Subject: Corded pool cleaning robot for our catalogue

Hello,

We sell pool equipment by catalogue to hotels, swimming clubs and pool service firms. They ask for a corded robot that cleans the floor and tiled walls of a 25 m pool before opening time. We expect to sell 3,000 a year. The robot should cost us no more than EUR 700 to build, without its power box and lead.

It should scrub at least 8 m² of floor a minute, filter at least 35 m³ of water an hour and hold back everything above 100 micrometres. It must hold 2 litres of dirt, about 2 kg, climb to the waterline, and pass over drain covers that stand 10 mm proud. Cleaners must be able to empty it without tools.

It has to run from our existing poolside box: isolated 29 V DC, 12 A and 350 W at most, with RS-485 for data. The robot must work up to 35 m from that box. Its electrics must be IP68 at a depth of 3 m. The water is chlorinated or salted, at 10 to 35 °C, and the robot often dries in full sun.

Without its lead it may weigh 22 kg dry. Folded for storage it must go on a shelf space 950 mm wide, 600 mm deep and 300 mm high. People will lift it out by hand while it is still full of water, and will haul it in from the poolside with up to 250 N. Neither may damage it or strain its wiring.

Our customers' own technicians do the repairs with hand tools, so wearing parts and electrical units should be replaceable separately.

Kind regards,
Purchasing, pool equipment

The designer's answer:

## What the pool asks for

- **Scrubbing.** 8 m² a minute is width times speed. At 18 m/min it takes 444 mm of working roller.
- **Lifting.** I allow 19 kg of robot and 20 litres of trapped water: 39 × 9.81 = 383 N, so the handle's load case is 380 N.
- **Hauling.** 250 N, shared by two anchor points, is 125 N each. If one part of the rope goes slack, the other's anchor takes it all.
- **Depth.** 3 m of water presses on every sealed wall with 0.03 MPa.
- **Climbing.** The robot must sink, yet be light enough in water for its jets to hold it on tiles.

## One wide robot or two narrow ones

| Layout | At the brief's limits | Result |
|---|---|---|
| One body with 329 mm of brush | 0.329 × 18 = 5.9 m²/min; 8 m² would need 24 m/min | too slow |
| One body about 850 mm wide | Fast enough. To steer, its rollers must be split and carried in the middle too. The hull mould is twice as wide and makes 3,000 a year | dearer tools |
| Two like bodies side by side | 0.658 × 18 = 11.8 m²/min; one hull mould makes 6,000 a year | chosen |

The right body is the left one turned half round, so they share their moulds. The cost target settles this choice. The price is an 80 mm strip between the inner brush ends that no brush touches, so neighbouring passes must overlap. The middle 14 mm of each roller has no brush either. Each body drives its own rollers, and the robot steers like a tank.

## Driving two rollers through one sealed shaft

A gearmotor for each roller would need four gearmotors and four sealed outlets. One per body halves both. It lies crosswise in a sealed box and drives a raised pulley. A 22 mm wide T10 belt runs from there round both rollers. A second belt ties the rollers' other ends together.

All pulleys have 15 teeth, so the rollers turn at the motor's 55 rpm: π × 0.104 × 55 = 18 m/min.

- Rated torque is 2.9 N·m. On the 23.9 mm pitch radius the belt pulls 121 N.
- The 8 mm shaft runs on into a bush beyond the pulley, so the belt does not bend it as a cantilever.
- At the 5 N·m peak, the 4 × 20 mm cross pin presses on the acetal pulley with 357 N at each end. Over 6 × 4 mm that is 15 MPa on average.
- Climbing needs far less: 15 N × 0.052 m / 2 = 0.39 N·m per body. The surplus covers brush, belt and seal drag. If tests show these are small, a cheaper gearmotor is possible.

Guide wheels on indexed eccentrics tension the belts.

## Moving water and catching dirt

Each body has an upright pump motor with an 80 mm propeller in an 84 mm duct. With 36 mm pitch at 2,800 rpm it would move 29.6 m³/h without slip. I expect about 20.

Water enters through two slots under each body. Their 5,200 mm² give 5.56 L/s a speed of 1.07 m/s. Rubber flaps shut the slots when the pump stops.

A filter basket lifted out from above would have to pass the pump and duct. A bag on a bottom lid leaves them alone. It straddles the motor box, holds about 3.5 litres and is made of 70 micrometre cloth. Two sprung latches free the lid without tools.

## Heavy enough to sink, light enough to climb

Rigid closed-cell foam of 150 kg/m³ sits in the rollers, under the hull roofs and in the handle. Its 2.8 litres lift 2.4 kg. I estimate that the robot then weighs 0.7 kg in water with dry sponge rings and 1.5 kg once they are soaked.

Jets and suction should press it on with about 23 N. The soaked robot then needs a friction of 15 / 23 = 0.65, and I count on 0.8 from wet sponge. Without the roller floats it would be 0.77 kg heavier and need 0.97.

## Lifting two bodies by their outer walls

The handle pivots on the outer walls and folds onto the bumper. When the robot hangs from it, each body's 190 N acts 172.5 mm inboard of its pivot, so the joint between the bodies wants to open at the bottom. Four M5 bolts hold it, in pairs 54 mm apart in height. Each lower bolt takes 190 × 172.5 / 54 / 2 = 303 N.

The grip is a straight 42 × 2.5 mm tube, which saves the mould for a hoop 850 mm wide. Its weakest section is at the drain holes 45 mm from the middle: 64 N·m gives 27 MPa nominal, and more at the hole's edge. The hole more than doubles it, past the 50 MPa or so of PVC pipe, which hot sun weakens further: the robot could fall. The tube is therefore woven glass fibre in epoxy, at a higher price. It bears about 200 MPa, and even three times 27 is only 81. It is coated so that the sun bares no splinters and set in its collars with a two-part glue, since pipe cement does not hold it.

## Materials and processes at 3,000 a year

| Pieces | Material | Process | What it asks of the shape |
|---|---|---|---|
| Hulls, covers, caps, bottom lids, handle arms | UV-stabilised ABS | injection moulding | draft; walls of about 3 mm |
| Motor boxes, propellers | PP-GF30 | injection moulding | lid groove clear of the parting line |
| Bushes, pulleys, guide wheels, hubs | acetal | injection moulding | pockets instead of thick sections |
| Bumper halves | HDPE | blow moulding | round section, 2.5 mm nominal |
| Roller tubes | PVC | sawn extrusion | constant section |
| Grip | woven glass fibre in epoxy | sawn and coated tube | constant section |
| Brushes | EPDM | press moulding | fins that fold out of the mould |
| Climbing rings | PVA sponge | sliced tube | plain ring |
| Axles, bag frames | stainless 316 | cut or bent | round bar and wire |
| Filter bags | polyester | laser cut and sewn | flat panels |

Motors, belts, seals, plugs, valves and screws are bought.

## 35 m of lead from a 12 A box

The floating cable is 39 m long with 2.5 mm² cores: 78 × 0.0175 / 2.5 = 0.55 Ω. At the rated load of 230 W the robot draws 9.7 A. With 1.5 mm² cores it would need about 15 A, more than the box gives.

A rope tied to an eye on each inner wall takes the haul. A cord grip inside the left hull guards the plug. A short lead of the same cable feeds the right body. M12 plugs let each motor unit be changed as a sealed whole.

## Assembly and repair

1. Fit seals, motors and board in each motor box, close it and leak-test it.
2. Screw a bumper half to each hull, then fit motor unit, floats, duct and propeller.
3. Fit the outer belt and cover, the rollers, then the inner belt and cover.
4. Connect the cables, slide the bodies together through the bumper sleeves and bolt them.
5. Add the handle, top covers, caps with their screws, motor guards and filters.

With its screw out, the outlet cap twists off to free the top cover and reach the propeller. Without that screw, a hand could open the cap over a running propeller. The bottom lid does open by hand, so a grille moulded into the duct shields the propeller from below. It lies 11 mm under the blades and its gaps are 5.6 mm wide. They leave 4,060 mm² open, which 5.56 L/s passes at 1.37 m/s, at some cost in flow. The gaps between the cap's vanes are wider: a test finger must show whether the blades can be reached from above, and if so the cap needs more rings. An outer belt is changed from outside. For an inner belt the bodies must be drawn apart, which is the design's worst repair.

## Check against the brief

The model below still lacks the valves and seals that the 100 micrometres need. They hold up the robot's release.

| Target | Verdict |
|---|---|
| 8 m²/min | To be tested: 11.8 on a straight run, sponge rings included, but passes that overlap to cover the 80 mm strip leave about 9.7, less the turns. A 25 m length takes 83 s, so a turn may take 17 s: 9.7 × 83 / 100 = 8.1. Half a turn on the spot and a step aside take 2.2 + 1.8 = 4 s without skid. At 15 m/min the overlap would leave 8.1, and 2 s of turning per length only 7.9 |
| 35 m³/h | To be tested; 40 expected with clean bags, less what the grilles cost. A choked bag drives the pumps to their current limit |
| 100 micrometres | Missed: the cloth is 70 micrometres, but two 3 mm air bleeds in each hull roof, the lid's joint and gaps of 0.15 to 0.25 mm at the hull walls, round the cables, the latch bays and the motor boxes' shaft bosses, let a little water in past it. Still to be worked out are valves for the bleeds, which stand open to let the air out until suction shuts them, and rubber seals for the joint and the gaps, soft enough for the lid's latches to close |
| 2 litres, 2 kg | Met: about 7 litres in two bags |
| Climb to waterline | To be tested; depends on wet friction above 0.65, and on more if the grilles slow the jets: 10 % less flow would leave 23 × 0.9² = 18.6 N and need 15 / 18.6 = 0.8, all that I count on. More foam must then lighten the robot |
| 10 mm drain covers | To be tested: 12 mm under the latch tabs and 17 mm under the lids, less what fins and sponge give under load; if that is over 2 mm, the tabs must be shortened |
| Emptying without tools | Met: fingers press the two latches of each lid, and the bag comes out on it |
| 29 V, 12 A, 350 W, RS-485 | To be tested: 9.7 A at rated load. All motors at their nominal limits would draw 11.9 A and 345 W, which leaves only 1 % for the limits' tolerance. Each board therefore slows its pump before its body draws 5.7 A, or 11.4 A and 331 W in all. RS-485 has the lead's twisted pair; the ground shifts by 12 × 0.55 / 2 = 3.3 V at most, within its −7 to 12 V |
| 35 m reach | Met: 39 m of cable |
| IP68 at 3 m | To be tested. The box roof, 90 mm wide and 3 mm thick, sees 0.5 × 0.03 × 30² = 13.5 MPa |
| Pool water and sun | To be tested; UV-stabilised ABS and stainless 316 serve it, but the handle pegs' brass inserts lie in pool water and must become stainless, and the bumper's HDPE and the exposed acetal need UV-stabilised grades too |
| 22 kg | Met by estimate: about 19 kg |
| 950 × 600 × 300 mm | Met: 852 wide, about 490 deep, 249 high |
| Lift full of water | To be tested, first at the grip's drain holes and glued ends, at the inner walls under the tie bolts and at the lid latches, which carry the water above the lids. Brim-full hulls, rollers and bumper hold more than the 20 litres I allow: what the drain valves leave in must be measured, and the load case raised to suit |
| 250 N haul | To be tested at the hull wall round the eyes, with all 250 N on one of them; the lead must stay slack beside the stretched rope |
| Repair with hand tools | Not fully shown: motor units, belts and bags come off separately, though the inner belts are slow. A new brush means prising off an axle clip and drawing a pressed hub, which has to be tried with hand tools |
| EUR 700 | Not costed; quotes for all pieces must settle it before release. Shared moulds, one gearmotor per body and the blown bumper serve it; the glass-fibre grip adds to the cost, and so will the valves and seals |

The blown bumper may thin well below 2.5 mm in places, so the first shots will need the parison's wall tuned.

design.py (build123d, millimetres) builds the pieces and their assembly, and ends with product, the parts list, where each made piece names the folder of its shop programs. Its other words: bodies: what moves as one, the first standing still; joins: how the copies of a body hold; joints: a tree, each at 0 in the pose drawn; stops: copies that meet at the end of a range; couples: gears, screws, belts and cables; rolls: how it runs on the floor; cables: drawn only; order: each copy with the way it comes from, and how far; show: about six seconds of the product at work; along: threaded on before the wire is fixed; limbs: a latch, tab or flap that bends as part of its piece; yearly: how many are made in a year; spec: the ratings, loads, sizes and flows of such a product; drives: what moves each axis; tools: tool points with their payload. Part 1 of 3:

FILE: design.py
"""Twin-body corded pool cleaner: two like bodies, the right one turned half round, in one bumper under one handle."""
import math
from functools import cache

from build123d import *


# Layout. A body's own frame has its origin on the floor under the pump; its outer side is -x.
WIDTH = 846
BODY_X = WIDTH / 4  # a body's centre from the robot's, and its side covers' faces from its own
WALL = 3
DRAFT, SHUT_OFF = 1, 3.5  # on walls; where the halves of a mould shut on each other
ROOT_R = 1  # at the foot of a rib; walls meet with half their thickness
ROLLER_Y, ROLLER_Z = 177, 52
DRIVE_Z = 110  # motor shaft and idler, under the hump
GUIDE_Y, GUIDE_Z = 57, 95  # upper screws of a side cover
POST_Y, POST_Z = 93, 41  # lower screws
PIVOT_Z = 205
PILOT = {2.9: 2.3, 3.5: 2.8, 4.2: 3.4}  # cored holes for thread-forming screws

# Hull
HULL_X, HULL_Y, HULL_R, RIM_Z = 172.5, 122, 9, 20
ROOF_Z, ROOF_R = 219, 233  # the arch that the blue cover sits on
WELL_D, WELL_Z, DUCT_SCREW_R = 132, 205, 56  # the duct's seat
MOUNTS = [(-115, 172), (99, 147)]  # x and height of the motor box's mounts
MOUNT_Y = 31
BOSS_X, PAD_X = 181, 173  # ends of the lower side bosses and of the pads round them
GUIDE_BOSS_X, GUIDE_BOSS_D, GUIDE_PAD_X = 199, 11, 171.8  # the upper bosses carry the guide wheels and locate the side cover
BOX_PILOT_D = 25  # the motor box's seal boss lies in this hole of the outer wall
DRAINS, DRAIN_D, DRAIN_VALVE_D, DRAIN_STEM_D = [(-36, 47), (36, 47)], 28, 32, 4  # in both side walls, behind the covers
BLEED_X, BLEED_D = 130, 3  # the air under the roof leaves here
TIE_SEAT = 0.25  # how far the tie bolts' upright seats stand off the wall
SLOT_L, SLOT_H, SLOT_SCREW_Y = 56, 15, 39  # the pivot's slot, in both side walls
SLOT_SEAT_X = 168.1  # its screws' heads are sunk, so that the arm's boss passes them
EYE_Z, EYE_PAD = 183, 1.5
BUMPER_BOLT_Y, BUMPER_BOLT_Z, BUMPER_SEAT_X = 60, 170, 166.7
RIVET_NUT_D, RIVET_NUT_L, RIVET_HEAD_D, RIVET_HEAD_T = 7, 13, 11, 1
CABLE_D, CABLE_BEND, PORT_D = 9, 27, 9.5
CABLE_Y, PORT_Z = 100, 160  # the floating cable's hole, which a white plug shuts in the right body; the crossing lead's is in the middle
CLAMP_X, CLAMP_SCREW_Y, CLAMP_BOSS_D = 159, 8.5, 7  # the cord grip, inside the wall
LATCH_W, LATCH_SILL, LATCH_PLAY = 24, 29, 0.3
RIB_Z, RIB_T, RIB_GAP, KEEPER_X, BRACE_Y, TIE_RIB_Y = 30.5, 1.4, 1.2, 100, 81, 69  # the ribs inside end just over the bag's hem
IDLER_X, IDLER_L = 169.7, 38.5

# Blue cover: y, half width, top, half width of the flat top
COVER_ROWS = [(0, 170, 229, 153), (50, 170, 227, 150), (85, 170, 223, 143), (112, 169.5, 218.5, 135), (124, 169, 213, 133), (143, 167.5, 198, 132), (159, 161, 180, 130), (171, 145, 159, 122)]
COVER_WALL, COVER_EDGE_Z, CAP_SEAT_Z = 2.5, 164, 225.5
CREST_X, CREST_END_X, CREST_Y, CREST_H = 150, 134, 112, 0.6  # the raised field on top
COVER_VENT_X, COVER_VENT_D = 63, 3

# Outlet
CAP_D, CAP_TOP_D, CAP_H, CAP_VANES, CAP_FLUTES = 106, 101, 23.5, 16, 60
CAP_GRIP, CAP_TURN = 36, 7  # degrees of each plain finger land in the rim; how far the locked cap stands turned
CAP_LOCK_R, CAP_LOCK_A, CAP_LOCK_Z, CAP_LOCK_T = 58.5, 16, 4.6, 3  # the screw that locks the cap to the cover: radius and angle; its ear's height over the seat and thickness
CAP_LOCK = CAP_LOCK_R * math.cos(math.radians(CAP_LOCK_A)), CAP_LOCK_R * math.sin(math.radians(CAP_LOCK_A))
DUCT_D, DUCT_SKIRT_D, DUCT_BORE, DUCT_Z0, DUCT_Z1, LUG_Z = 90, 88.2, 84, 182, 234, 229.5
GRILLE_T, GRILLE_PITCH, GRILLE_H = 1.6, 7.2, 3  # the rings that keep fingers from the propeller
LUGS = 4
PROP_D, PROP_Z, PROP_H, PROP_HUB, PROP_BLADES, PROP_SWEEP = 80, 192, 20, 13, 3, 96

# Side cover
SIDE_END_R, SIDE_EDGE_Z, HUMP_Z, HUMP_R = 33, 28, 143, 131
SIDE_RIM, SIDE_HOOD = 10, 34  # depth all round, and over the belt
POST_D, POST_FLOOR = 14, 3

# Rollers and belts; the teeth are T10
BELT_PITCH, BELT_W, BELT_X, PULLEY_TEETH = 10, 22, 176.3, 15
BELT_LAND, BELT_BACK, BELT_TOOTH, BELT_RIB = 0.85, 1.1, 2.5, 3.5
PITCH_R = PULLEY_TEETH * BELT_PITCH / (2 * math.pi)
# The tube's keys stand a whole number of teeth apart and are wider than a hub's vents, so both belts mesh however the hubs go on
TUBE_D, TUBE_BORE, TUBE_HALF, TUBE_KEYS, KEY_W, KEY_H, KEY_ROOT_R = 63, 57, 172, 3, 10, 2.5, 0.4
FLANGE_D, FLANGE_T, PULLEY_L, SPIGOT_L = 68, 3.5, 23, 22
AXLE_D, AXLE_HALF, AXLE_CHAMFER, BUSH_X, BUSH_D, BUSH_FLANGE_D = 8, 207.5, 1, 199, 14, 57
MIDDLE_D, MIDDLE_W = 75, 14
BRUSH_D, BRUSH_BASE_D, BRUSH_FINS, BRUSH_L = 103.6, 68, 12, 164.5
FOAM_D, FOAM_BORE, FOAM_GRIP, FOAM_W, FOAM_X = 2 * ROLLER_Z, 92, 0.5, 60, 97  # the sponge is stretched lightly onto its seat, which itself swells on the tube
GUIDE_D, GUIDE_FLANGE_D, GUIDE_L = 50, 55, 26
# Each guide wheel runs on an eccentric. Drawn at mid travel, the two take up the belt's play and chording; they give or take 4 mm more
CAM_D, CAM_THROW, CAM_ANGLE, CAM_L, CAM_PLATE_D, CAM_PLATE_T, CAM_LEVER = 20, 1.5, 33, 23, 32, 1.6, 31
CAM_STEPS, CAM_INDEX_R, CAM_INDEX_D = 16, 13.5, 2.6
HUB_RECESS = 1.5  # for the push-on washers that keep each roller together
HUB_VENT_W = 9

# Bumper: x, y, z and radius along half of the U
BUMPER_Y, BUMPER_Z, BUMPER_R, BUMPER_WALL = 198, 167, 19, 2.5
BUMPER_ROWS = [(-402, 0, 172, 18), (-402, 40, 171, 18), (-402, 80, 168, 18), (-401, 118, 164, 18.5), (-397, 150, 162, 19), (-384, 179, 164, 19), (-362, 194, 166, 19), (-335, BUMPER_Y, BUMPER_Z, BUMPER_R)]
BUMPER_PAD_X, BUMPER_END_X, BUMPER_TIP_X, BUMPER_TIP_D = -385, -94, -48, 30.6
SLEEVE_L, SLEEVE_D, SLEEVE_END_D, SLEEVE_END_L, SLEEVE_RIBS, SLEEVE_RIB_PITCH = 218, 38, 46, 18, 8, 20.5

# Handle. An arm's origin is the inner face of its eye; its halves part along ARM_PULL.
ARM_X, GRIP_Z = 384, 221
ARM_PULL = Vector(-1, 0, 1).normalized()
# inner x, z; outer x, z; depth of the blue shell; half width; how far the shell's flanks lean in, so that it leaves the mould
ARM_ROWS = [(-1, 10, -15, 10, 5, 12, 0.1), (-1.5, 26, -18, 24, 7, 12.5, 0.2), (-6, 43, -26, 39, 8, 13.5, 0.3), (-14, 61, -34, 57, 8.5, 15, 0.3), (-18.5, 85, -40, 84, 10, 18, 0.2), (-17, 120, -42, 124, 11, 22.5, 0.15),
            (-11.5, 149, -42, 168, 12.5, 26.5, 0.1), (-4, 167, -42, 206, 15, 30, 0.1), (5, 179, -39, 242, 21, 33.5, 0.05), (17, 188, -16, 256, 30, 33.3, 0.15), (35, 195, 20, 260, 31, 33, 0.25),
            (62, 199.5, 68, 256, 32, 31, 0.42), (86, 201, 89, 247, 29, 26, 0.5), (100, 203.5, 102, 241, 24, 21.5, 0.45), (119, 216, 120, 233, 15, 16, 0.35)]
ARM_WALL, ARM_STATIONS, SHELL_END_Z, SHELL_PROUD = 3, 34, 17, 0.7
EYE_D, EYE_L, EYE_T, EYE_CUP_D = 30, 10, 4, 19.2
FOOT_D, FOOT_X, FOOT_Z, FOOT_HOLE = 20, 1.5, 29, 7  # the round boss over the eye; the arm floods and drains through its hole
NOSE_X, NOSE_R, NOSE_L, NOSE_FLAT = 101, 18.5, 16, 13.5
NOSE_START, NOSE_TAPER = 92, 0.4  # from here the black arm narrows into its ball
# Two webs run up each arm, under its shell, and go on as a tenon into the collar, so that the handle is one frame
WEB_Y, WEB_T, WEB_DRAFT, WEB_START, WEB_GAP, WEB_FLARE = 6, 3.6, 1.3, 2, 1.5, 1.6
WEB_DIP = {2: 11.5, 3: 8, 4: 5, 5: 2, 28: 1, 29: 1.5, 30: 2, 31: 2.5, 32: 3}  # they ramp up from the foot, and dip under the shell's leaning flanks
TENON_D, TENON_W, TENON_L, TENON_RIB = 32.2, 23, 47, 5.9
GROOVE_ROWS, ARM_GROOVE = [(6, 0), (7, 6), (9, 11), (13, 15), (17, 18), (21, 18), (24, 14), (25.5, 0)], 1.5  # the sunk field on the inner face: station, half width; its depth
ARM_SCREWS, ARM_SCREW_FLOOR = {8: 2, 16: 0, 29: 24}, 2.5  # the stations that have a screw, and how far past the seam its post stands
PANEL_T, PANEL_GAP = 1.3, 0.5
PANEL_ROWS = [(60, 2.5), (78, 7), (120, 12), (160, 16.5), (205, 21), (228, 19), (239, 0)]  # z, half width
GRIP_D, GRIP_BORE, GRIP_HALF, COLLAR_X, COLLAR_SPIGOT = 42, 37, 215, 252, 30  # glass-fibre tube 42 x 2.5
GRIP_HOLES = (-135, -45, 45, 135)
PEG_D, PEG_L, PEG_FLUTES = 19, 29, 8
PIVOT_D, PIVOT_FLATS, PIVOT_BORE, PIVOT_TONGUE, PIVOT_FLANGE_D, PIVOT_FLANGE_T = 12.8, 8.2, 6.2, 2.8, 18, 2  # the arm's bush
THRUST_D, THRUST_T, PIVOT_PLAY = 24, 2.5, 0.2  # the nylon washer behind the eye, and the play on each side of the eye
HANDLE_LEAN, HANDLE_SWING = 3, 88.5

# Motor box
BOX_X0, BOX_X1, BOX_Y, BOX_R, BOX_Z = -150, 112, 48, 10, 70
BOX_TOP, BOX_STEP_X, BOX_STEP_Z, BOX_FLANGE, BOX_FLANGE_T = 159, 44, 134, 14, 4
BOX_SCREWS = [(x, s * (BOX_Y + 9)) for x in (-140, -91, -43, 5, 53, 102) for s in (-1, 1)] + [(x, s * 30) for x in (BOX_X0 - 9, BOX_X1 + 9) for s in (-1, 1)]
GEAR_X, GEAR_D, GEAR_L, GEAR_BOLT, MOTOR_PILOT = -145.5, 56, 108, 15.5, 16
GEAR_SEAT_X, GEAR_SHAFT_L, DRIVE_PIN_X, GEAR_FLANGE_T = -150, 62, 175.3, 7
SEALING_D, SEALING_T = 12, 2  # the rubber-faced washers under the gearmotor's screws: 0.4 N m gives 500 N, or 5 MPa on the boss
PUMP_D, PUMP_L, PUMP_BOLT = 63, 70, 27
SEAL_D, SEAL_W = 19, 7  # shaft seal 8 x 19 x 7
SOCKET_Z, SOCKET_YS, SOCKET_THREAD, CABLE_PLUG_L, CABLE_PLUG_LEG = 100, {"supply": 24, "link": -24}, 16, 32, 30  # M12 L-coded, IEC 61076-2-111, in the inner end wall
CORD_D, CORD_OUT = 3, 1  # the lid's O-ring, and its middle outside the wall
BOARD_X, BOARD_Z, BOARD_L, BOARD_W, BOARD_T, BOARD_R, BOARD_HOLE_D = 72, 78, 68, 80, 1.6, 3, 3.2
PLUGS = {"supply": (-10, 0), "link": (22, 0), "drive": (-26, -19), "pump": (-26, 19)}  # on the board
PLUG_PINS = {"supply": (4, 5.08, 1.4), "link": (4, 5.08, 1.4), "drive": (5, 3.96, 1.7), "pump": (5, 3.96, 1.7)}  # count, pitch, hole
BOARD_HOLES = [(s * 29, t * 35) for s in (-1, 1) for t in (-1, 1)]
GUARD_Z, GUARD_H, GUARD_X0, GUARD_X1, GUARD_Y = 51, 56, -151, 125, 65
GUARD_SCREWS = [(x, y) for x in (-107.5, 81.5) for y in (-24, 24)]

# Bottom lid and filter
INTAKES = [(-52, -88), (52, 88)]
INTAKE_L, INTAKE_W, INTAKE_Z, FLAP_T, FLAP_SCREWS, FLAP_HINGE = 120, 22, 34, 1.5, (-50, 0, 50), 19
BAG_X, BAG_Y, BAG_R, BAG_RIM_Z, BAG_TOP, BAG_T = 140, 108, 16, 38, 150, 0.5
HEM_D, HEM_GROOVE, HEM_WALL_Z = 4, 3.6, 30  # the groove squeezes the hem's cord by a tenth, all round
FRAME_X, FRAME_Y, FRAME_D = 126, 97, 3
LATCH_SCREW_X, LATCH_SCREW_Y, LATCH_TOP, LATCH_BAY_X = 160, 6.5, 52, 154

# The first metre of the floating cable, with its floats
FLOAT_D, FLOAT_L, ROPE_D = 38, 106, 8
FLOATS = [((-70, 92, 246), (-3, 2.6, 0.1)), ((-205, 176, 216), (-4, 1, -1.5)), ((-270, 290, 145), (1, 3, -3)), ((-220, 405, 60), (1.5, 3, -1.4))]  # middle and heading
CABLE_END = (-175, 530, 10)


def slope(height, draft=DRAFT):
    return abs(height) * math.tan(math.radians(draft))


def peg(d, z0, z1, at=(0, 0), on=Plane.XY, draft=DRAFT):
    """A round that is d across at z0 and narrows toward z1; a negative draft widens it."""
    base = Plane(on.from_local_coords((*at, z0)), x_dir=on.x_dir, z_dir=on.z_dir * math.copysign(1, z1 - z0))
    if not draft:
        return Solid.make_cylinder(d / 2, abs(z1 - z0), base)
    return Solid.make_cone(d / 2, d / 2 - slope(z1 - z0, draft), abs(z1 - z0), base)


def pilot(screw, z0, z1, at=(0, 0), on=Plane.XY):
    """The cored hole for a thread-forming screw, from its mouth at z0."""
    return peg(PILOT[screw], z0, z1, at, on, 0.55)


def raised(face, z0, z1, on=Plane.XY, draft=DRAFT):
    """A face of the XY plane, laid at z0 and drawn to z1 with its draft."""
    face = on * face.moved(Location((0, 0, z0)))
    way = on.z_dir * (z1 - z0)
    face = face if face.normal_at().dot(way) > 0 else -face
    return Solid.extrude_taper(face, way, draft) if draft else Solid.extrude(face, way)


def oblong(w, l, r=0, at=(0, 0)):
    face = Face.make_rect(w, l)
    return (face.fillet_2d(r, face.vertices()) if r else face).moved(Location(at))


def pad(w, l, z0, z1, at=(0, 0), r=0, on=Plane.XY, draft=DRAFT):
    """A block with round corners, w by l at z0, that narrows toward z1."""
    return raised(oblong(w, l, r, at), z0, z1, on, draft)


def polygon(points):
    """A third number in a point rounds that corner."""
    face = Face(Wire.make_polygon([(x, y, 0) for x, y, *_ in points]))
    for x, y, r in (p for p in points if len(p) > 2):
        face = face.fillet_2d(r, [face.vertices().sort_by_distance((x, y, 0))[0]])
    return face


def turned(points, on=Plane.XY):
    """A profile of (radius, height) turned about the plane's normal."""
    return on * Solid.revolve(Plane.XZ * polygon(points), 360, Axis.Z)


def blended(hollow, r, mouth):
    """A pocket with all its corners rounded but those at its mouth, which lies at that height."""
    return hollow.fillet(r, [edge for edge in hollow.edges() if abs((edge @ 0.5).Z - mouth) > 0.01])


def around(shape, count, start=0):
    return [shape.rotate(Axis.Z, start + k * 360 / count) for k in range(count)]


def smooth(rows, count, columns):
    """Rows at even steps, on curves through the given ones that never overshoot; steps are measured in the named columns."""
    steps = [math.hypot(*(b[c] - a[c] for c in columns)) for a, b in zip(rows, rows[1:])]
    rates = [[(v - u) / h for u, v in zip(a, b)] for a, b, h in zip(rows, rows[1:], steps)]
    slopes = [rates[0], *([2 * p * q / (p + q) if p * q > 0 else 0 for p, q in zip(a, b)] for a, b in zip(rates, rates[1:])), rates[-1]]
    out = []
    for i in range(count):
        s, k = i * sum(steps) / (count - 1), 0
        while k < len(steps) - 1 and s > steps[k]:
            s, k = s - steps[k], k + 1
        t, h = s / steps[k], steps[k]
        out.append([(1 + 2 * t) * (1 - t) ** 2 * a + t * (1 - t) ** 2 * h * p + t * t * (3 - 2 * t) * b + t * t * (t - 1) * h * q for a, b, p, q in zip(rows[k], rows[k + 1], slopes[k], slopes[k + 1])])
    return out


def both(*places):
    """Each (y, z), in front and behind."""
    return [(s * y, z) for y, z in places for s in (-1, 1)]


SIDE = Plane.YZ  # sketches on a side wall are (y, z), heights are x
FRONT = Plane.XZ  # sketches are (x, z), heights are -y


# Hull, blue cover and outlet

def hull_side(z):
    """The outer face of a side wall at that height."""
    return HULL_X - slope(z - RIM_Z)


def arch(under=0):
    return peg(2 * (ROOF_R - under), -250, 250, (0, ROOF_Z - ROOF_R), SIDE, 0)


@cache
def hull_body(wall=0):
    """The tub from outside, or the room in it."""
    return pad(2 * (HULL_X - wall), 2 * (HULL_Y - wall), RIM_Z, ROOF_Z + 5, r=HULL_R - wall) & arch(wall)


def roof_wells(wall=0):
    """The duct's seat and the motor box's four mounts, sunk into the roof; with wall, their skin inside the hull."""
    wells = [peg(14 + 2 * wall, z + WALL - wall, ROOF_Z + 5, (x, s * MOUNT_Y), draft=-1) for x, z in MOUNTS for s in (-1, 1)]
    return wells + [blended(peg(WELL_D + 2 * wall, WELL_Z - wall, ROOF_Z + 5, draft=-2), WALL / 2 + wall, ROOF_Z + 5)]


DUCT_SCREWS = [(DUCT_SCREW_R * math.cos(math.radians(a)), DUCT_SCREW_R * math.sin(math.radians(a))) for a in (45, 135, 225, 315)]
SIDE_POSTS = both((GUIDE_Y, GUIDE_Z), (POST_Y, POST_Z))


TIES = [(hull_side(z) - WALL - TIE_SEAT, y, z) for y, z in SIDE_POSTS]  # four bolts run through both inner walls and covers
CLAMP_SCREWS = [(CLAMP_X, CABLE_Y + s * CLAMP_SCREW_Y) for s in (-1, 1)]


def cord_grip():
    """It hangs from the roof: two bosses, and between them a web whose notch bites 0.6 into the cable's jacket"""
    web = pad(1.8, 2 * CLAMP_SCREW_Y, PORT_Z, ROOF_Z, (CLAMP_X, CABLE_Y), draft=-0.55) - peg(CABLE_D - 1.2, CLAMP_X - 5, CLAMP_X + 5, (CABLE_Y, PORT_Z), SIDE, 0)
    return web.fuse(*[peg(CLAMP_BOSS_D, PORT_Z, ROOF_Z, at, draft=-0.55) for at in CLAMP_SCREWS]).cut(*[pilot(3.5, PORT_Z, PORT_Z + 14, at) for at in CLAMP_SCREWS])


def hull_seats():
    """Upright seats for the heads of tie bolts and bumper screws."""
    ties = [pad(12, 26, x, HULL_X, (y, z + 7), on=SIDE, draft=0) for x, y, z in TIES]
    return ties + [pad(12, 24, -BUMPER_SEAT_X, -HULL_X, (y, z + 6), on=SIDE, draft=0) for y, z in both((BUMPER_BOLT_Y, BUMPER_BOLT_Z))]


@cache
def hull_room():
    deep = 2 * (HULL_X - BAG_X - RIB_GAP)
    with BuildPart() as room:
        add(hull_body(WALL))
        fillet(room.faces().filter_by(GeomType.CYLINDER).sort_by(Axis.Z)[-1].edges(), WALL / 2)
        add(roof_wells(WALL), mode=Mode.SUBTRACT)
        fillet(room.edges(Select.NEW), WALL / 2)
        # ribs on all four walls keep the bag's hem in its groove; on the inner wall they stand in pairs between the tie bolts and carry their pull
        ribs = [pad(RIB_T, 2 * (HULL_Y - BAG_Y - RIB_GAP), RIB_Z, ROOF_Z, (s * KEEPER_X, t * HULL_Y), 0.6, draft=-0.5) for s in (-1, 1) for t in (-1, 1)]
        ribs += [pad(deep, RIB_T, RIB_Z, ROOF_Z, (s * HULL_X, t * y), 0.6, draft=-0.5) for s, y in ((-1, BRACE_Y), (1, BRACE_Y), (1, TIE_RIB_Y)) for t in (-1, 1)]
        add(ribs, mode=Mode.SUBTRACT)
        fillet(room.edges(Select.NEW), ROOT_R)
        add([cord_grip()] + [peg(7.5, WELL_Z - 13, WELL_Z - 1, at, draft=-1) for at in DUCT_SCREWS], mode=Mode.SUBTRACT)
        add(hull_seats(), mode=Mode.SUBTRACT)
    return room.part


def spigot(d, x0, x1, at, on=SIDE):
    """A boss that is d across at its chamfered tip x1."""
    way, root = math.copysign(1, x1 - x0), d / 2 + slope(x1 - x0, 0.55)
    return turned([(0, x0), (root, x0), (d / 2, x1 - way), (d / 2 - 0.8, x1), (0, x1)], Plane(on.from_local_coords(at), on.x_dir, on.z_dir))


def off_boss(at, reach):
    """The point so far from a guide wheel's boss along its eccentric's lever."""
    return at[0] - math.copysign(reach, at[0]) * math.cos(math.radians(CAM_ANGLE)), at[1] + reach * math.sin(math.radians(CAM_ANGLE))


def drain_windows(s):
    """Each drain is a round opening with four spokes and a hub for its valve's stem."""
    ends = s * (HULL_X - 12), s * BODY_X
    ring = peg(DRAIN_D, *ends, draft=0) - peg(DRAIN_STEM_D + 4, *ends, draft=0)
    windows = [*ring.cut(*around(pad(DRAIN_D, 2.4, *ends, (DRAIN_D / 2, 0), draft=0), 4, 45)).solids(), peg(DRAIN_STEM_D, *ends, draft=0)]
    return [SIDE * window.moved(Location(at)) for window in windows for at in DRAINS]


@cache
def make_hull():
    deep = HULL_X - 12
    with BuildPart() as hull:
        add(hull_body())
        for s in (-1, 1):
            add([spigot(9.9, s * deep, s * BOSS_X, at) for at in SIDE_POSTS[2:]] + [spigot(GUIDE_BOSS_D, s * deep, s * GUIDE_BOSS_X, at) for at in SIDE_POSTS[:2]])
            add([peg(CAM_PLATE_D, s * GUIDE_PAD_X, s * deep, at, SIDE, -1) for at in SIDE_POSTS[:2]])
            add([peg(CAM_INDEX_D - 0.2, s * GUIDE_PAD_X, s * (GUIDE_PAD_X + CAM_PLATE_T - 0.1), off_boss(at, CAM_INDEX_R), SIDE) for at in SIDE_POSTS[:2]])
            add(peg(16 if s > 0 else BOX_PILOT_D + 7, s * PAD_X, s * deep, (0, DRIVE_Z), SIDE, -1))
        add([peg(26, PAD_X, deep, at, SIDE, -1) for at in SIDE_POSTS[2:]])
        add(Location((hull_side(EYE_Z), 0, EYE_Z), (0, -DRAFT, 0)) * peg(20, EYE_PAD, -2, on=SIDE, draft=-1))
        add([peg(RIVET_HEAD_D + 6, BUMPER_PAD_X + BODY_X, -deep, at, SIDE, -1) for at in both((BUMPER_BOLT_Y, BUMPER_BOLT_Z))])
        add(hull_room(), mode=Mode.SUBTRACT)
        add(roof_wells(), mode=Mode.SUBTRACT)
        add([peg(DUCT_SKIRT_D + 0.5, WELL_Z - 5, WELL_Z + 1, draft=0), peg(DUCT_SKIRT_D + 0.5, WELL_Z - ROOT_R, WELL_Z + 1, draft=-45)], mode=Mode.SUBTRACT)
        add([pilot(3.5, WELL_Z, WELL_Z - 11, at) for at in DUCT_SCREWS], mode=Mode.SUBTRACT)
        add([peg(4.8, z - 1, z + 5, (x, s * MOUNT_Y), draft=0) for x, z in MOUNTS for s in (-1, 1)], mode=Mode.SUBTRACT)
        add([peg(BLEED_D, ROOF_Z - 5, ROOF_Z + 1, (s * BLEED_X, 0), draft=0) for s in (-1, 1)], mode=Mode.SUBTRACT)
        slots = [(3.3, at) for at in both((SLOT_SCREW_Y, PIVOT_Z))]
        outer = [(PILOT[4.2], at) for at in SIDE_POSTS[2:]] + [(5.5, at) for at in both((BUMPER_BOLT_Y, BUMPER_BOLT_Z))] + [(BOX_PILOT_D, (0, DRIVE_Z))]
        inner = [(5.5, at) for at in [*SIDE_POSTS[2:], (0, EYE_Z)]] + [(PORT_D, (y, PORT_Z)) for y in (0, CABLE_Y)]
        for s, holes in ((-1, outer), (1, inner)):
            add([peg(d, s * deep, s * BODY_X, at, SIDE, 0) for d, at in slots + holes] + drain_windows(s), mode=Mode.SUBTRACT)
            add([peg(PILOT[4.2] if s < 0 else 6.1, s * GUIDE_BOSS_X, s * deep, at, SIDE, 0.55) for at in SIDE_POSTS[:2]], mode=Mode.SUBTRACT)
            add([peg(6.2, s * SLOT_SEAT_X, s * BODY_X, at, SIDE, -1) for _, at in slots], mode=Mode.SUBTRACT)
            add(pad(SLOT_L + 0.4, SLOT_H + 0.4, s * deep, s * BODY_X, (0, PIVOT_Z), SLOT_H / 2, SIDE, 0), mode=Mode.SUBTRACT)
            add(pad(LATCH_W + 2, 9, s * deep, s * BODY_X, (0, LATCH_SILL - LATCH_PLAY + 4.5), 0.5, SIDE, 0), mode=Mode.SUBTRACT)  # the lid's latch catches here
        add([peg(RIVET_HEAD_D + 0.6, BUMPER_PAD_X + BODY_X + RIVET_HEAD_T, -BODY_X, at, SIDE, -1) for at in both((BUMPER_BOLT_Y, BUMPER_BOLT_Z))], mode=Mode.SUBTRACT)  # the rivet nuts' heads locate the bumper
        # the idler's pin is pushed into this socket, and its other end lies in a bush
        add(turned([(0, IDLER_X - 0.2), (AXLE_D / 2, IDLER_X - 0.2), (AXLE_D / 2, PAD_X - 0.3), (AXLE_D / 2 + 0.3, PAD_X), (0, PAD_X)], Plane((0, 0, DRIVE_Z), z_dir=(1, 0, 0))), mode=Mode.SUBTRACT)
    return hull.part


@cache
def cover_body(wall=0):
    """The cover's dome, or the room under it; both run on below the edge."""
    rows = smooth([(-y, *r) for y, *r in COVER_ROWS[:0:-1]] + COVER_ROWS, 45, (0, 2))
    sections = []
    for k, (y, half, top, flat) in enumerate(rows):
        before, after = rows[max(k - 1, 0)], rows[min(k + 1, len(rows) - 1)]
        tilt = math.atan2(before[2] - after[2], after[0] - before[0])
        base = ROOF_Z - ROOF_R + math.sqrt(ROOF_R**2 - y**2) - 7 - wall / 2
        y, top, half, flat = y - wall * math.sin(tilt), top - wall * math.cos(tilt), half - wall, flat - wall / 3
        flanks = [Edge.make_bezier((s * (flat - 8), y, top), (s * (flat + 0.45 * (half - flat)), y, top), (s * (half - 2), y, top - 0.3 * (top - base)), (s * half, y, base)) for s in (-1, 1)]
        sections.append(Wire([flanks[0], Edge.make_line(flanks[0] @ 1, flanks[1] @ 1), flanks[1], Edge.make_line(flanks[1] @ 0, flanks[0] @ 0)]))
    return Solid.make_loft(sections)


def under_cover(lift=0):
    """All that lies below the cover's edge."""
    return arch(-lift) + pad(500, 500, 0, COVER_EDGE_Z + lift, draft=0)


def cover_seat():
    return peg(CAP_D + 3, CAP_SEAT_Z, CAP_SEAT_Z + 6, draft=-20)


@cache
def make_blue_cover():
    with BuildPart() as cover:
        with BuildSketch(mode=Mode.PRIVATE) as crest:
            with BuildLine():
                for s in (-1, 1):
                    ThreePointArc((s * CREST_END_X, -CREST_Y), (s * CREST_X, 0), (s * CREST_END_X, CREST_Y))
                    Line((-CREST_END_X, s * CREST_Y), (CREST_END_X, s * CREST_Y))
            make_face()
            fillet(crest.vertices(), 8)
        add(cover_body())
        add(cover_body(-CREST_H) & raised(crest.face(), ROOF_Z - 8, CAP_SEAT_Z + 10, draft=0))
        add(cover_body(COVER_WALL) - peg(CAP_D + 6, CAP_SEAT_Z - COVER_WALL, CAP_SEAT_Z + 3, draft=-20), mode=Mode.SUBTRACT)
        add(under_cover(), mode=Mode.SUBTRACT)
        add(cover_seat(), mode=Mode.SUBTRACT)
        add(peg(DUCT_D + 7, ROOF_Z - 10, ROOF_Z + 20, draft=0), mode=Mode.SUBTRACT)
        add([peg(COVER_VENT_D, ROOF_Z, ROOF_Z + 20, (s * COVER_VENT_X, 0), draft=0) for s in (-1, 1)], mode=Mode.SUBTRACT)
        add(peg(7, CAP_SEAT_Z + 1.2, CAP_SEAT_Z - 4.5, CAP_LOCK))  # the cap's locking screw bites here
        add(pilot(2.9, CAP_SEAT_Z + 5, CAP_SEAT_Z - 3.3, CAP_LOCK), mode=Mode.SUBTRACT)
    return cover.part


CAP_DISH = [(9, 12.5), (22, 14), (36, 18), (47.3, CAP_H - 1)]  # the vanes' top edge: radius, height
CAP_VANE_H = 6.5


def cap_lug_pins():
    """The room over each bayonet lug, which is reached between two vanes."""
    lug = LUG_Z - CAP_SEAT_Z
    return around(pad(8, 9, lug, CAP_H + 1, (49.2, 0), draft=-SHUT_OFF) & pad(10, 20, CAP_H + 1, lug, (44, 0), draft=0.6), LUGS)


@cache
def make_outlet_cap():
    waist = CAP_DISH[-1][1] - CAP_VANE_H
    with BuildPart() as cap:
        with BuildSketch(mode=Mode.PRIVATE) as vane:
            with BuildLine():
                ThreePointArc((6, -0.8), (29, 0.6), (47, 11.5))
                Line((47, 11.5), (45.9, 13.3))
                ThreePointArc((45.9, 13.3), (28.4, 2.6), (6, 1.3))
                Line((6, 1.3), (6, -0.8))
            make_face()
        add(around(raised(vane.face(), 4, CAP_H, draft=0.8), CAP_VANES, -3))
        add(turned([(32.8, 4), (35, 4), (34.7, 15), (33.1, 15)]))
        add(turned([(4, CAP_DISH[0][1]), *CAP_DISH, (50, CAP_H - 1), (50, waist), *[(r, z - CAP_VANE_H) for r, z in CAP_DISH[::-1]], (4, CAP_DISH[0][1] - CAP_VANE_H)]), mode=Mode.INTERSECT)
        add(turned([(0, 13.5), (8.5, 13.5), (9.5, 12), (9.8, 6), (0, 6)]))
        add(peg(14.5, 6, 11), mode=Mode.SUBTRACT)
        add(turned([(48.8, 0), (CAP_D / 2 - 0.4, 0), (CAP_TOP_D / 2, CAP_H - 2), (CAP_TOP_D / 2 - 1, CAP_H), (47.7, CAP_H), (47.3, waist), (48.3, waist - 3)]))
        flute = Solid.make_loft([Wire.make_circle(r, Plane((x, 0, z))) for r, x, z in ((1.3, CAP_D / 2 - 0.9, 0), (1.1, CAP_TOP_D / 2 - 0.4, CAP_H - 3))], True)
        turns = [(k + 0.5) * 360 / CAP_FLUTES for k in range(CAP_FLUTES)]
        add([flute.rotate(Axis.Z, a) for a in turns if abs(a % 180 - 90) > CAP_GRIP / 2])
        land = Face(Wire.make_polygon([(CAP_D / 2 - 1.5, 0, 0), (CAP_D / 2 + 0.8, 0, 0), (CAP_D / 2 + 0.78, 0, 2), (CAP_TOP_D / 2 + 1, 0, CAP_H - 3), (CAP_TOP_D / 2 - 1, 0, CAP_H - 3)]))
        add(around(Solid.revolve(land, CAP_GRIP - 4, Axis.Z), 2, 92 - CAP_GRIP / 2))
        add(around(pad(4, 8, LUG_Z - CAP_SEAT_Z, 0, (47.4, 0), draft=2), LUGS))  # bayonet lugs
        # the locking screw's ear passes over the cover as the cap turns; its foot lets it leave the mould
        ear, foot = pad(13.5, 9, CAP_LOCK_Z, CAP_LOCK_Z + CAP_LOCK_T, (CAP_LOCK_R - 2.25, 0), 2), pad(4, 10, CAP_LOCK_Z + 1, 0, (51.9, 0), draft=SHUT_OFF)
        add(around(ear, 1, CAP_LOCK_A - CAP_TURN) + around(foot, 1, CAP_LOCK_A - CAP_TURN))
        add(around(peg(3.3, CAP_LOCK_Z - 1, CAP_LOCK_Z + CAP_LOCK_T + 1, (CAP_LOCK_R, 0), draft=0), 1, CAP_LOCK_A - CAP_TURN), mode=Mode.SUBTRACT)
        add(cap_lug_pins(), mode=Mode.SUBTRACT)
    return cap.part


# Side cover: its face lies on z = 0 and it opens toward +z; x runs along the robot, y is the height above the floor

def side_outline(wall=0):
    end, top = SIDE_END_R - wall, ROLLER_Z + SIDE_END_R - wall
    with BuildSketch() as outline:
        with Locations((0, HUMP_Z - HUMP_R)):
            Circle(HUMP_R - wall)
        with Locations((0, ROLLER_Z - 100)):
            Rectangle(400, 200, mode=Mode.SUBTRACT)
        with Locations((0, (top + SIDE_EDGE_Z + wall) / 2)):
            Rectangle(2 * ROLLER_Y, top - SIDE_EDGE_Z - wall)
        with Locations((-ROLLER_Y, ROLLER_Z), (ROLLER_Y, ROLLER_Z)):
            Circle(end)
        fillet([v for v in outline.vertices() if 60 < abs(v.X) < ROLLER_Y - 5], 26 + wall)
    return outline.face()


@cache
def side_body(wall=0):
    with BuildPart() as body:
        add(raised(side_outline(wall), SIDE_HOOD, wall))
        fillet(body.faces().sort_by(Axis.Z)[0].edges(), 6.5 - wall)
    return body.part


def side_opening():
    """What is open behind the rim: all but the hood over the belt."""
    hood = polygon([(-ROLLER_Y - 6, 70), (ROLLER_Y + 6, 70), (ROLLER_Y + 24, 110), (ROLLER_Y + 24, 170), (-ROLLER_Y - 24, 170), (-ROLLER_Y - 24, 110)])
    return pad(600, 500, SIDE_RIM, 100, draft=0) - raised(hood, SIDE_RIM, SIDE_HOOD + 2, draft=10)


SIDE_BUSHES = both((ROLLER_Y, ROLLER_Z)) + [(0, DRIVE_Z)]
# each post: its place, the end of the hull's boss in its socket, its own end and its width there, and the socket's mouth; the upper two fit closely
POSTS = [(at, GUIDE_BOSS_X, GUIDE_PAD_X + CAM_L + 0.4, POST_D + 2, GUIDE_BOSS_D + 0.2) for at in SIDE_POSTS[:2]] + [(at, BOSS_X, PAD_X + 0.5, POST_D, 10.4) for at in SIDE_POSTS[2:]]


@cache
def make_side_cover():
    socket_top = BODY_X - BUSH_X - 2
    with BuildPart() as cover:
        add(side_body())
        add(side_body(WALL), mode=Mode.SUBTRACT)
        add(side_opening(), mode=Mode.SUBTRACT)
        add([peg(d, BODY_X - end, 1, at, draft=-0.55) for at, _, end, d, _ in POSTS])
        add([peg(BUSH_D + 5, socket_top, 1, at, draft=-1) for at in SIDE_BUSHES])
        for y, z in SIDE_POSTS[:2]:  # ribs that keep the guide wheels in line
            add([pad(w, l, 1, BODY_X - PAD_X - GUIDE_L - 1, (y, z)) for w, l in ((30, 2), (2, 30))])
        add([pad(2 * ROLLER_Y - BUSH_D - 4, 2, 1, 8, (0, ROLLER_Z)), pad(2, DRIVE_Z - ROLLER_Z - BUSH_D / 2 - 2, 1, 8, (0, (DRIVE_Z + ROLLER_Z) / 2 - BUSH_D / 4 - 0.5))])
        fillet([edge for floor in cover.faces().filter_by_position(Axis.Z, WALL - 0.01, WALL + 0.01).filter_by(Plane.XY) for wire in floor.inner_wires() for edge in wire.edges()], ROOT_R)
        for at, boss, end, _, mouth in POSTS:
            floor, top, r = BODY_X - boss, BODY_X - end, mouth / 2
            add(blended(peg(9.8, -1, floor - POST_FLOOR, at, draft=0.6), 0.5, -1), mode=Mode.SUBTRACT)
            add(turned([(0, 0), (2.75, 0), (2.75, floor), (r - slope(top - floor, 0.55), floor), (r, top - 0.8), (r + 0.8, top), (0, top)], Plane((*at, 0))), mode=Mode.SUBTRACT)
        add([turned([(0, WALL), (BUSH_D / 2, WALL, ROOT_R), (BUSH_D / 2, socket_top - 0.5), (BUSH_D / 2 + 0.5, socket_top), (0, socket_top)], Plane((*at, 0))) for at in SIDE_BUSHES], mode=Mode.SUBTRACT)
    return cover.part


# Belt: it runs round both rollers, under the guide wheels and over the raised pulley

GUIDE_PITCH_R = GUIDE_D / 2 + BELT_RIB + BELT_BACK
GUIDES = [off_boss(at, CAM_THROW) for at in SIDE_POSTS[:2]]
BELT_WHEELS = [(-ROLLER_Y, ROLLER_Z, PITCH_R), (ROLLER_Y, ROLLER_Z, PITCH_R), (*GUIDES[1], -GUIDE_PITCH_R), (0, DRIVE_Z, PITCH_R), (*GUIDES[0], -GUIDE_PITCH_R)]


@cache
def belt_runs():
    """For each wheel: the heading on which the belt arrives, the length that lies on it, and the straight after it."""
    headings, straights = [], []
    for (y0, z0, r0), (y1, z1, r1) in zip(BELT_WHEELS, BELT_WHEELS[1:] + BELT_WHEELS[:1]):
        apart = math.hypot(y1 - y0, z1 - z0)
        headings.append(math.atan2(z1 - z0, y1 - y0) - math.asin((r1 - r0) / apart))
        straights.append(math.sqrt(apart**2 - (r1 - r0) ** 2))
    return [(headings[k - 1], abs(r) * (math.copysign(1, r) * (headings[k] - headings[k - 1]) % math.tau), straights[k]) for k, (_, _, r) in enumerate(BELT_WHEELS)]


BELT_LENGTH = sum(arc + straight for _, arc, straight in belt_runs())
BELT_TEETH = round(BELT_LENGTH / BELT_PITCH)
BELT_STEP = BELT_LENGTH / BELT_TEETH


def belt_point(s, out):
    """The point that lies s along the pitch line and so far outside it."""
    s %= BELT_LENGTH
    for (y, z, r), (heading, arc, straight) in zip(BELT_WHEELS, belt_runs()):
        if s <= arc + straight + 1e-6:
            a, on = heading + min(s, arc) / r, max(s - arc, 0)
            return y + (r + out) * math.sin(a) + on * math.cos(a), z - (r + out) * math.cos(a) + on * math.sin(a)
        s -= arc + straight


def belt_phase(wheel):
    """The angle from +y toward +z at which a tooth of the belt lies in that pulley."""
    start = sum(arc + straight for _, arc, straight in belt_runs()[:wheel]) + belt_runs()[wheel][1] / 2
    y, z = belt_point(round(start / BELT_STEP) * BELT_STEP, 0)
    return math.degrees(math.atan2(z - BELT_WHEELS[wheel][1], y - BELT_WHEELS[wheel][0]))


def belt_outline(step, profile):
    """A tooth or rib at each step, joined by lands that follow the wheels."""
    edges, level = [], profile[0][1]
    for k in range(round(BELT_LENGTH / step)):
        points = [Vector(belt_point(k * step + s, out)) for s, out in profile]
        edges += [Edge.make_line(a, b) for a, b in zip(points, points[1:])]
        a, mid, b = points[-1], Vector(belt_point((k + 0.5) * step, level)), Vector(belt_point((k + 1) * step + profile[0][0], level))
        edges.append(Edge.make_three_point_arc(a, mid, b) if ((a + b) / 2 - mid).length > 0.02 else Edge.make_line(a, b))
    return Wire(edges)


@cache
def make_belt():
    teeth = belt_outline(BELT_STEP, [(-2.65, -BELT_LAND), (-1.75, -BELT_LAND - BELT_TOOTH), (1.75, -BELT_LAND - BELT_TOOTH), (2.65, -BELT_LAND)])
    ribs = belt_outline(2 * BELT_STEP, [(-2.2, BELT_BACK), (-1.3, BELT_BACK + BELT_RIB), (1.3, BELT_BACK + BELT_RIB), (2.2, BELT_BACK)])
    with BuildPart() as belt:
        extrude(Face(ribs, [teeth]), amount=BELT_W, dir=(0, 0, 1))
    return belt.part


# Rollers: each piece's axis is z

def pulley_teeth(z0, z1):
    """The toothed rim, with a groove on +x."""
    tip = PITCH_R - BELT_LAND - 0.05
    with BuildSketch() as teeth:
        Circle(tip)
        with PolarLocations(tip, PULLEY_TEETH):
            Polygon((1, -3.6), (1, 3.6), (-2.8, 1.85), (-2.8, -1.85), align=None, mode=Mode.SUBTRACT)
    return raised(teeth.face(), z0, z1, draft=0.5)


def pulley_pockets(z0, z1, hub_d):
    """The room between hub, rim and five ribs."""
    ring = peg(37, z1, z0, draft=0.5) - peg(hub_d, z1, z0, draft=-0.5)
    return [blended(pocket, ROOT_R, z1) for pocket in ring.cut(*around(pad(18, 2, z0, z1 + 1, (11.5, 0), draft=0.6), 5, 12)).solids()]


@cache
def make_roller_hub():
    top, spigot = FLANGE_T + PULLEY_L, TUBE_BORE / 2 - 0.3
    with BuildPart() as hub:
        add(turned([(0, 0), (FLANGE_D / 2, 0), (FLANGE_D / 2 - 0.04, FLANGE_T - 1.2), (FLANGE_D / 2 - 5, FLANGE_T), (0, FLANGE_T)]))
        add(pulley_teeth(FLANGE_T, top))
        add(pulley_pockets(FLANGE_T, top, 14), mode=Mode.SUBTRACT)
        add(peg(36.8, top - HUB_RECESS, top, draft=0), mode=Mode.SUBTRACT)
        # the spigot slips into the tube, whose keys it turns; the tube is shut in between the two flanges
        add(turned([(25.5, 0), (spigot, 0), (spigot - 0.2, 1 - SPIGOT_L), (spigot - 0.8, -SPIGOT_L), (25.8, -SPIGOT_L)]))
        # at the keys and between them the slots go on through the flange, behind the belt, so that the tube floods and drains
        for wide, start in ((KEY_W + 0.7, 0), (HUB_VENT_W, 180 / TUBE_KEYS)):
            add(around(pad(8, wide, -SPIGOT_L, 0, (TUBE_BORE / 2 - 1, 0), draft=0.6), TUBE_KEYS, start), mode=Mode.SUBTRACT)
            add(around(pad(5, wide - 0.6, 0, FLANGE_T, (TUBE_BORE / 2 - 2.2, 0), 1, draft=-1), TUBE_KEYS, start), mode=Mode.SUBTRACT)
        add(turned([(0, -1), (4.5, -1), (4.5, 0), (AXLE_D / 2 - 0.04, 0.6), (AXLE_D / 2 - 0.04, 9), (4.1, 9.5), (4.3, top), (0, top)]), mode=Mode.SUBTRACT)
    return hub.part


BRUSH_BORE = TUBE_D - 1.4  # it is stretched onto the tube
BRUSH_SEAT = FOAM_X - MIDDLE_W / 2  # where the climbing ring starts, from the brush's inner end
BRUSH_ZIGZAG = [(5 * (-1) ** k, 2 + k * (BRUSH_L - 4) / 15) for k in range(16)]


@cache
def make_brush():
    base, tip, seat, seat_end = BRUSH_BASE_D / 2, BRUSH_D / 2, FOAM_BORE / 2, BRUSH_SEAT + FOAM_W
    with BuildPart() as brush:
        fin = polygon([(base - 1, 0), (tip, 0), (tip, BRUSH_L), (base - 1, BRUSH_L)])
        add(around(raised(fin, -1, 1, FRONT, 0), BRUSH_FINS))
        # a zigzag scrubbing rib between each two fins
        zigzag = polygon([(y - 1.1, z) for y, z in BRUSH_ZIGZAG] + [(y + 1.1, z) for y, z in BRUSH_ZIGZAG[::-1]])
        add(around(raised(zigzag, base - 1.5, tip - 4, SIDE, 0), BRUSH_FINS, 180 / BRUSH_FINS))
        # fins and ribs are moulded low under the climbing ring, and three hoops make its seat round
        add(turned([(seat, BRUSH_SEAT), (seat, seat_end), (tip + 1, seat_end + 2), (tip + 1, BRUSH_SEAT - 2)]), mode=Mode.SUBTRACT)
        add([peg(FOAM_BORE, z - 1, z + 1, draft=0) for z in (BRUSH_SEAT + FOAM_W * k / 6 for k in (1, 3, 5))])
        add(peg(BRUSH_BASE_D, 0, BRUSH_L, draft=0))
        add(peg(BRUSH_BORE, 0, BRUSH_L, draft=0), mode=Mode.SUBTRACT)
    return brush.part


def make_climbing_ring():
    with BuildPart() as ring:
        with BuildSketch():
            Circle(FOAM_D / 2)
            Circle(FOAM_BORE / 2 - FOAM_GRIP, mode=Mode.SUBTRACT)
        extrude(amount=FOAM_W)
    return ring.part

def make_middle_ring():
    half, bore, outside = MIDDLE_W / 2, TUBE_D / 2 + 0.25, MIDDLE_D / 2
    with BuildPart() as ring:
        add(turned([(bore, -half), (outside - 1, -half), (outside, 1 - half), (outside - 0.15, half), (outside - 2, half), (outside - 2.1, 2.5 - half), (bore + 2, 2.5 - half), (bore + 1.9, half), (bore + 0.15, half)]))
    return ring.part


# Bumper: the left half, in the robot's frame

@cache
def bumper_path():
    return smooth([(x, -y, z, r) for x, y, z, r in BUMPER_ROWS[:0:-1]] + BUMPER_ROWS, 27, (0, 1))


@cache
def bumper_body(wall=0):
    """The U from outside, or the room in it."""
    rows, rings = bumper_path(), []
    for k, (x, y, z, r) in enumerate(rows):
        way = Vector(rows[k + 1][:3]) - Vector(rows[k - 1][:3]) if 0 < k < len(rows) - 1 else Vector(1 if k else -1, 0, 0)
        rings.append(Wire.make_circle(r - wall, Plane((x, y, z), x_dir=way.cross(Vector(0, 0, 1)).cross(way) * -1, z_dir=way)))
    with BuildPart() as body:
        add(Solid.make_loft(rings))
        for s in (-1, 1):
            r, tip, step, end, edge = BUMPER_R - wall, BUMPER_TIP_D / 2 - wall, BUMPER_END_X - 0.4 * wall, BUMPER_TIP_X - wall, 3 - 0.6 * wall
            leg = Plane((0, s * BUMPER_Y, BUMPER_Z), x_dir=(0, 0, -1), z_dir=(1, 0, 0))
            add(turned([(0, rows[0][0]), (r, rows[0][0]), (r, step - 2), (tip, step + 2), (tip, end - edge), (tip - edge, end), (0, end)], leg))
            # a finger scoop under the cover's edge, in front and behind
            scoop = Plane(Vector(-BODY_X, s * BUMPER_Y, BUMPER_Z) + Vector(0, -s, 1).normalized() * (BUMPER_R + 195), z_dir=(0, s, 1))
            add(peg(400 + 2 * wall, -25, 25, on=scoop, draft=0), mode=Mode.SUBTRACT)
        flat = polygon([(BUMPER_PAD_X - wall + x, s * (BUMPER_BOLT_Y + 15 + y)) for x, y, s in ((0, 0, -1), (8, 40, -1), (8, 40, 1), (0, 0, 1))])
        add(raised(flat, BUMPER_Z - 30, BUMPER_Z + 30, draft=0), mode=Mode.SUBTRACT)  # a flat for the rivet nuts
    return body.part


BUMPER_VENTS = [(x, s * y) for x, y in ((-400, 45), (-386, 172), (-283, BUMPER_Y - 6), (-140, BUMPER_Y - 6)) for s in (-1, 1)]
BUMPER_VENT_D, BUMPER_NECK_D = 4, 12


@cache
def make_bumper_half():
    with BuildPart() as bumper:
        add(bumper_body())
        add(bumper_body(BUMPER_WALL), mode=Mode.SUBTRACT)
        add([peg(BUMPER_VENT_D, BUMPER_Z - 30, BUMPER_Z + 30, at, draft=0) for at in BUMPER_VENTS], mode=Mode.SUBTRACT)  # vents on top
        bore, end = BUMPER_NECK_D / 2 - BUMPER_WALL, BUMPER_TIP_X - BUMPER_WALL  # it is blown through its tips
        add([turned([(0, 0), (bore, 0), (bore, end + 1.6), (bore + 1.6, end), (0, end)], Plane((0, *at), z_dir=(1, 0, 0))) for at in both((BUMPER_Y, BUMPER_Z))], mode=Mode.SUBTRACT)
        add([peg(RIVET_NUT_D, BUMPER_PAD_X + 1, BUMPER_PAD_X - 8, at, SIDE, 0) for at in both((BUMPER_BOLT_Y, BUMPER_BOLT_Z))], mode=Mode.SUBTRACT)
    return bumper.part


SLEEVE_BORE = [(BUMPER_TIP_D / 2 + 0.05, 0), (BUMPER_TIP_D / 2 + 0.9, -BUMPER_END_X - 1.15), (BUMPER_R + 0.25, -BUMPER_END_X + 2.15), (BUMPER_R + 0.4, SLEEVE_L / 2 - 1), (BUMPER_R + 1.2, SLEEVE_L / 2)]


def make_sleeve():
    half, r, end = SLEEVE_L / 2, SLEEVE_D / 2, SLEEVE_END_D / 2
    outside = [(end - 1, half), (end, half - 1.5), (end, half - SLEEVE_END_L + 3.5), (r, half - SLEEVE_END_L - 0.5, ROOT_R)]
    for k in range(SLEEVE_RIBS // 2, 0, -1):
        z = (k - 0.5) * SLEEVE_RIB_PITCH
        outside += [(r, z + 1.3, ROOT_R), (r + 1.3, z + 0.6), (r + 1.3, z - 0.6), (r, z - 1.3, ROOT_R)]
    profile = SLEEVE_BORE + outside
    with BuildPart() as sleeve:
        add(turned(profile + [(radius, -z, *rest) for radius, z, *rest in profile[:0:-1]]))
    return sleeve.part


# Handle

@cache
def arm_stations():
    """Along the arm: the point on the seam, the way out from it, the depth inward and outward, the half width, the shell's lean."""
    stations = []
    for x0, z0, x1, z1, shell, half, lean in smooth(ARM_ROWS, ARM_STATIONS, (0, 1, 2, 3)):
        inner, outer = Vector(x0, 0, z0), Vector(x1, 0, z1)
        out = (outer - inner).normalized()
        stations.append((outer - out * shell, out, (outer - inner).length - shell, shell, half, lean))
    return stations


def groove_depth(k):
    """How far the black arm's floor is sunk at a station; it fades out past the groove's ends."""
    return ARM_GROOVE * min(max(min(k - GROOVE_ROWS[0][0], GROOVE_ROWS[-1][0] - k) / 2 + 0.75, 0), 1)


@cache
def arm_body(side, wall=0, sunk=False):
    """The blue shell's (side 1) or the black arm's (side -1) body, so much under its skin; it runs on past the seam."""
    sections, stations = [], arm_stations()[:None if side > 0 else -1]
    for k, (seam, out, inward, outward, half, lean) in enumerate(stations):
        tips = [s[0] + s[1] * (s[3] if side > 0 else -s[2]) for s in (stations[max(k - 1, 0)], stations[min(k + 1, len(stations) - 1)])]
        skew = (tips[1] - tips[0]).normalized().cross(out).length
        past = 6 + wall / 3
        base, rise = seam - out * side * past, out * side * ((outward if side > 0 else inward) + past - (wall + sunk * groove_depth(k)) / skew)
        half, lean = (half + SHELL_PROUD, lean) if side > 0 else (half - NOSE_TAPER * max(seam.X - NOSE_START, 0), 0.05)
        wide = Vector(0, half - wall * math.hypot(1, lean), 0)
        foot, waist = wide + (0, lean * past, 0), wide * 0.97 - (0, lean * (0.85 * rise.length - past), 0)
        flanks = [Edge.make_bezier(base + foot * s, base + waist * s + rise * 0.85, base + waist * s * 0.825 + rise, base + rise) for s in (-1, 1)]
        points = [flanks[0].position_at(k / 6) for k in range(6)] + [flanks[1].position_at(k / 6) for k in range(6, -1, -1)]
        sections.append(Wire([Edge.make_spline(points, parameters=list(range(13))), Edge.make_line(base + foot, base - foot)]))
    return Solid.make_loft(sections)


def seam_side(mould=False):
    """All on the black arm's side of the seam, which rises over the nose square to the pull. For its mould the seam runs straight on past the eye."""
    nose, along = Vector(NOSE_X, 0, GRIP_Z) - ARM_PULL * 1.5, Vector(1, 0, 1).normalized()
    points = [s[0] for s in arm_stations() if s[0].Z > SHELL_END_Z + 4 and s[0].X < NOSE_START]
    points = [Vector(-EYE_L, 0, SHELL_END_Z), *points, nose - along * 5]
    foot = [Vector(-EYE_L, 0, -300)] if mould else [Vector(-300, 0, SHELL_END_Z), Vector(-300, 0, -300)]
    corners = [points[-1], nose + along * 300, Vector(600, 0, -300), *foot[::-1], points[0]]
    outline = Wire([Edge.make_spline(points), *(Edge.make_line(a, b) for a, b in zip(corners, corners[1:]))])
    return Solid.extrude(Face(outline), (0, 400, 0)).moved(Location((0, -200, 0)))


def arm_nose(wall=0):
    """The ball, or the room in it."""
    return Solid.make_sphere(NOSE_R - wall, Plane((NOSE_X, 0, GRIP_Z), z_dir=(0, 1, 0))) - pad(60, 60, NOSE_X + NOSE_FLAT - wall, 200, (0, GRIP_Z), on=SIDE, draft=0)


EYE, FOOT = (Plane((0, 0, z), x_dir=(0, 0, -1), z_dir=(1, 0, 0)) for z in (0, FOOT_Z))
EYE_HOLE = PIVOT_D + 0.2


def foot_boss():
    r = FOOT_D / 2
    return turned([(0, FOOT_X), (r - 2.5, FOOT_X), (r - 1, FOOT_X - 0.7), (r - 0.2, FOOT_X - 2.2), (r, 1 - EYE_L), (0, 1 - EYE_L)], FOOT)


def eye_ring():
    r = EYE_D / 2
    return turned([(0, 0), (r - 1.5, 0), (r - 0.3, -1.2), (r, -EYE_L), (0, -EYE_L)], EYE)


def raked_cup(d, floor, z):
    """A hollow from x = floor to the seam, which opens upward along the pull."""
    r, depth = d / 2, EYE_L + floor
    ends = [Plane((x, 0, z + up), x_dir=EYE.x_dir, z_dir=EYE.z_dir) for x, up in ((floor, 0), (-EYE_L, depth / 2 + 0.4))]
    return Solid.make_loft([Wire.make_ellipse(r + 0.01, r, ends[0]), Wire.make_ellipse(r + depth / 2 + 1, r + 0.8, ends[1])], True)


def foot_hollows():
    """The eye's cup, in which the bush's flange and the peg's neck lie, and the boss's core"""
    return [raked_cup(EYE_CUP_D, -EYE_T, 0), raked_cup(FOOT_D / 2 + 1, FOOT_X - ARM_WALL, FOOT_Z - 1.2)]


def arm_screw_planes():
    """Where the two halves' bosses meet, looking along the screws."""
    return [Plane(arm_stations()[k][0] + ARM_PULL * past, x_dir=(0, 1, 0), z_dir=ARM_PULL) for k, past in ARM_SCREWS.items()]


def arm_screw_holes():
    return [hole for p in arm_screw_planes() for hole in (peg(7.2, -ARM_SCREW_FLOOR, -75, on=p, draft=-0.6), peg(3.9, 1, -3, on=p, draft=0))]


def arm_webs():
    """They stand on the arm's floor and reach up to just under the shell."""
    stations = arm_stations()[WEB_START:-1]
    seam, out, inward, outward, *more = stations[-1]
    sections = []
    for k, (seam, out, inward, outward, *_) in enumerate(stations + [(seam + Vector(4, 0, 0), out, inward, outward - 5)], WEB_START):
        inward += max(seam.X - NOSE_START, 0) / 2
        foot, high = seam - out * inward, inward + outward - ARM_WALL - WEB_GAP - WEB_DIP.get(k, 0)
        taper, knee = min(slope(high, WEB_DRAFT * max(2.4 - k / 10, 1)), WEB_T / 2 - 0.6), min(ARM_WALL + groove_depth(k) + WEB_FLARE, high - 0.5)
        root = WEB_T / 2 - taper * knee / high
        flank = [(root + WEB_FLARE + 1, 0), (root + WEB_FLARE + 0.8, knee - WEB_FLARE - 0.4), (root, knee), (WEB_T / 2 - taper, high)]
        sections.append(Wire.make_polygon([foot + out * h + Vector(0, WEB_Y + y, 0) for y, h in flank + [(-y, h) for y, h in flank[::-1]]]))
    web = Solid.make_loft(sections)
    return [web, web.mirror(Plane.XZ)]


TENON_X, TENON_TIP = NOSE_X + NOSE_L, NOSE_X + NOSE_L + TENON_L


def tenon():
    """Round above and below, where the collar's socket bears; its flats lie between the socket's keys."""
    root, tip, top = TENON_D / 2 + slope(NOSE_L, 0.55), TENON_D / 2 - slope(TENON_L, 0.55), GRIP_Z + TENON_D / 2 + 1
    cone = turned([(0, NOSE_X), (root, NOSE_X), (tip, TENON_TIP - 2), (tip - 1, TENON_TIP), (0, TENON_TIP)], Plane((0, 0, GRIP_Z), x_dir=(0, 1, 0), z_dir=(1, 0, 0)))
    return cone & pad(400, TENON_W + 0.2, top, top - 40, (NOSE_X, 0))
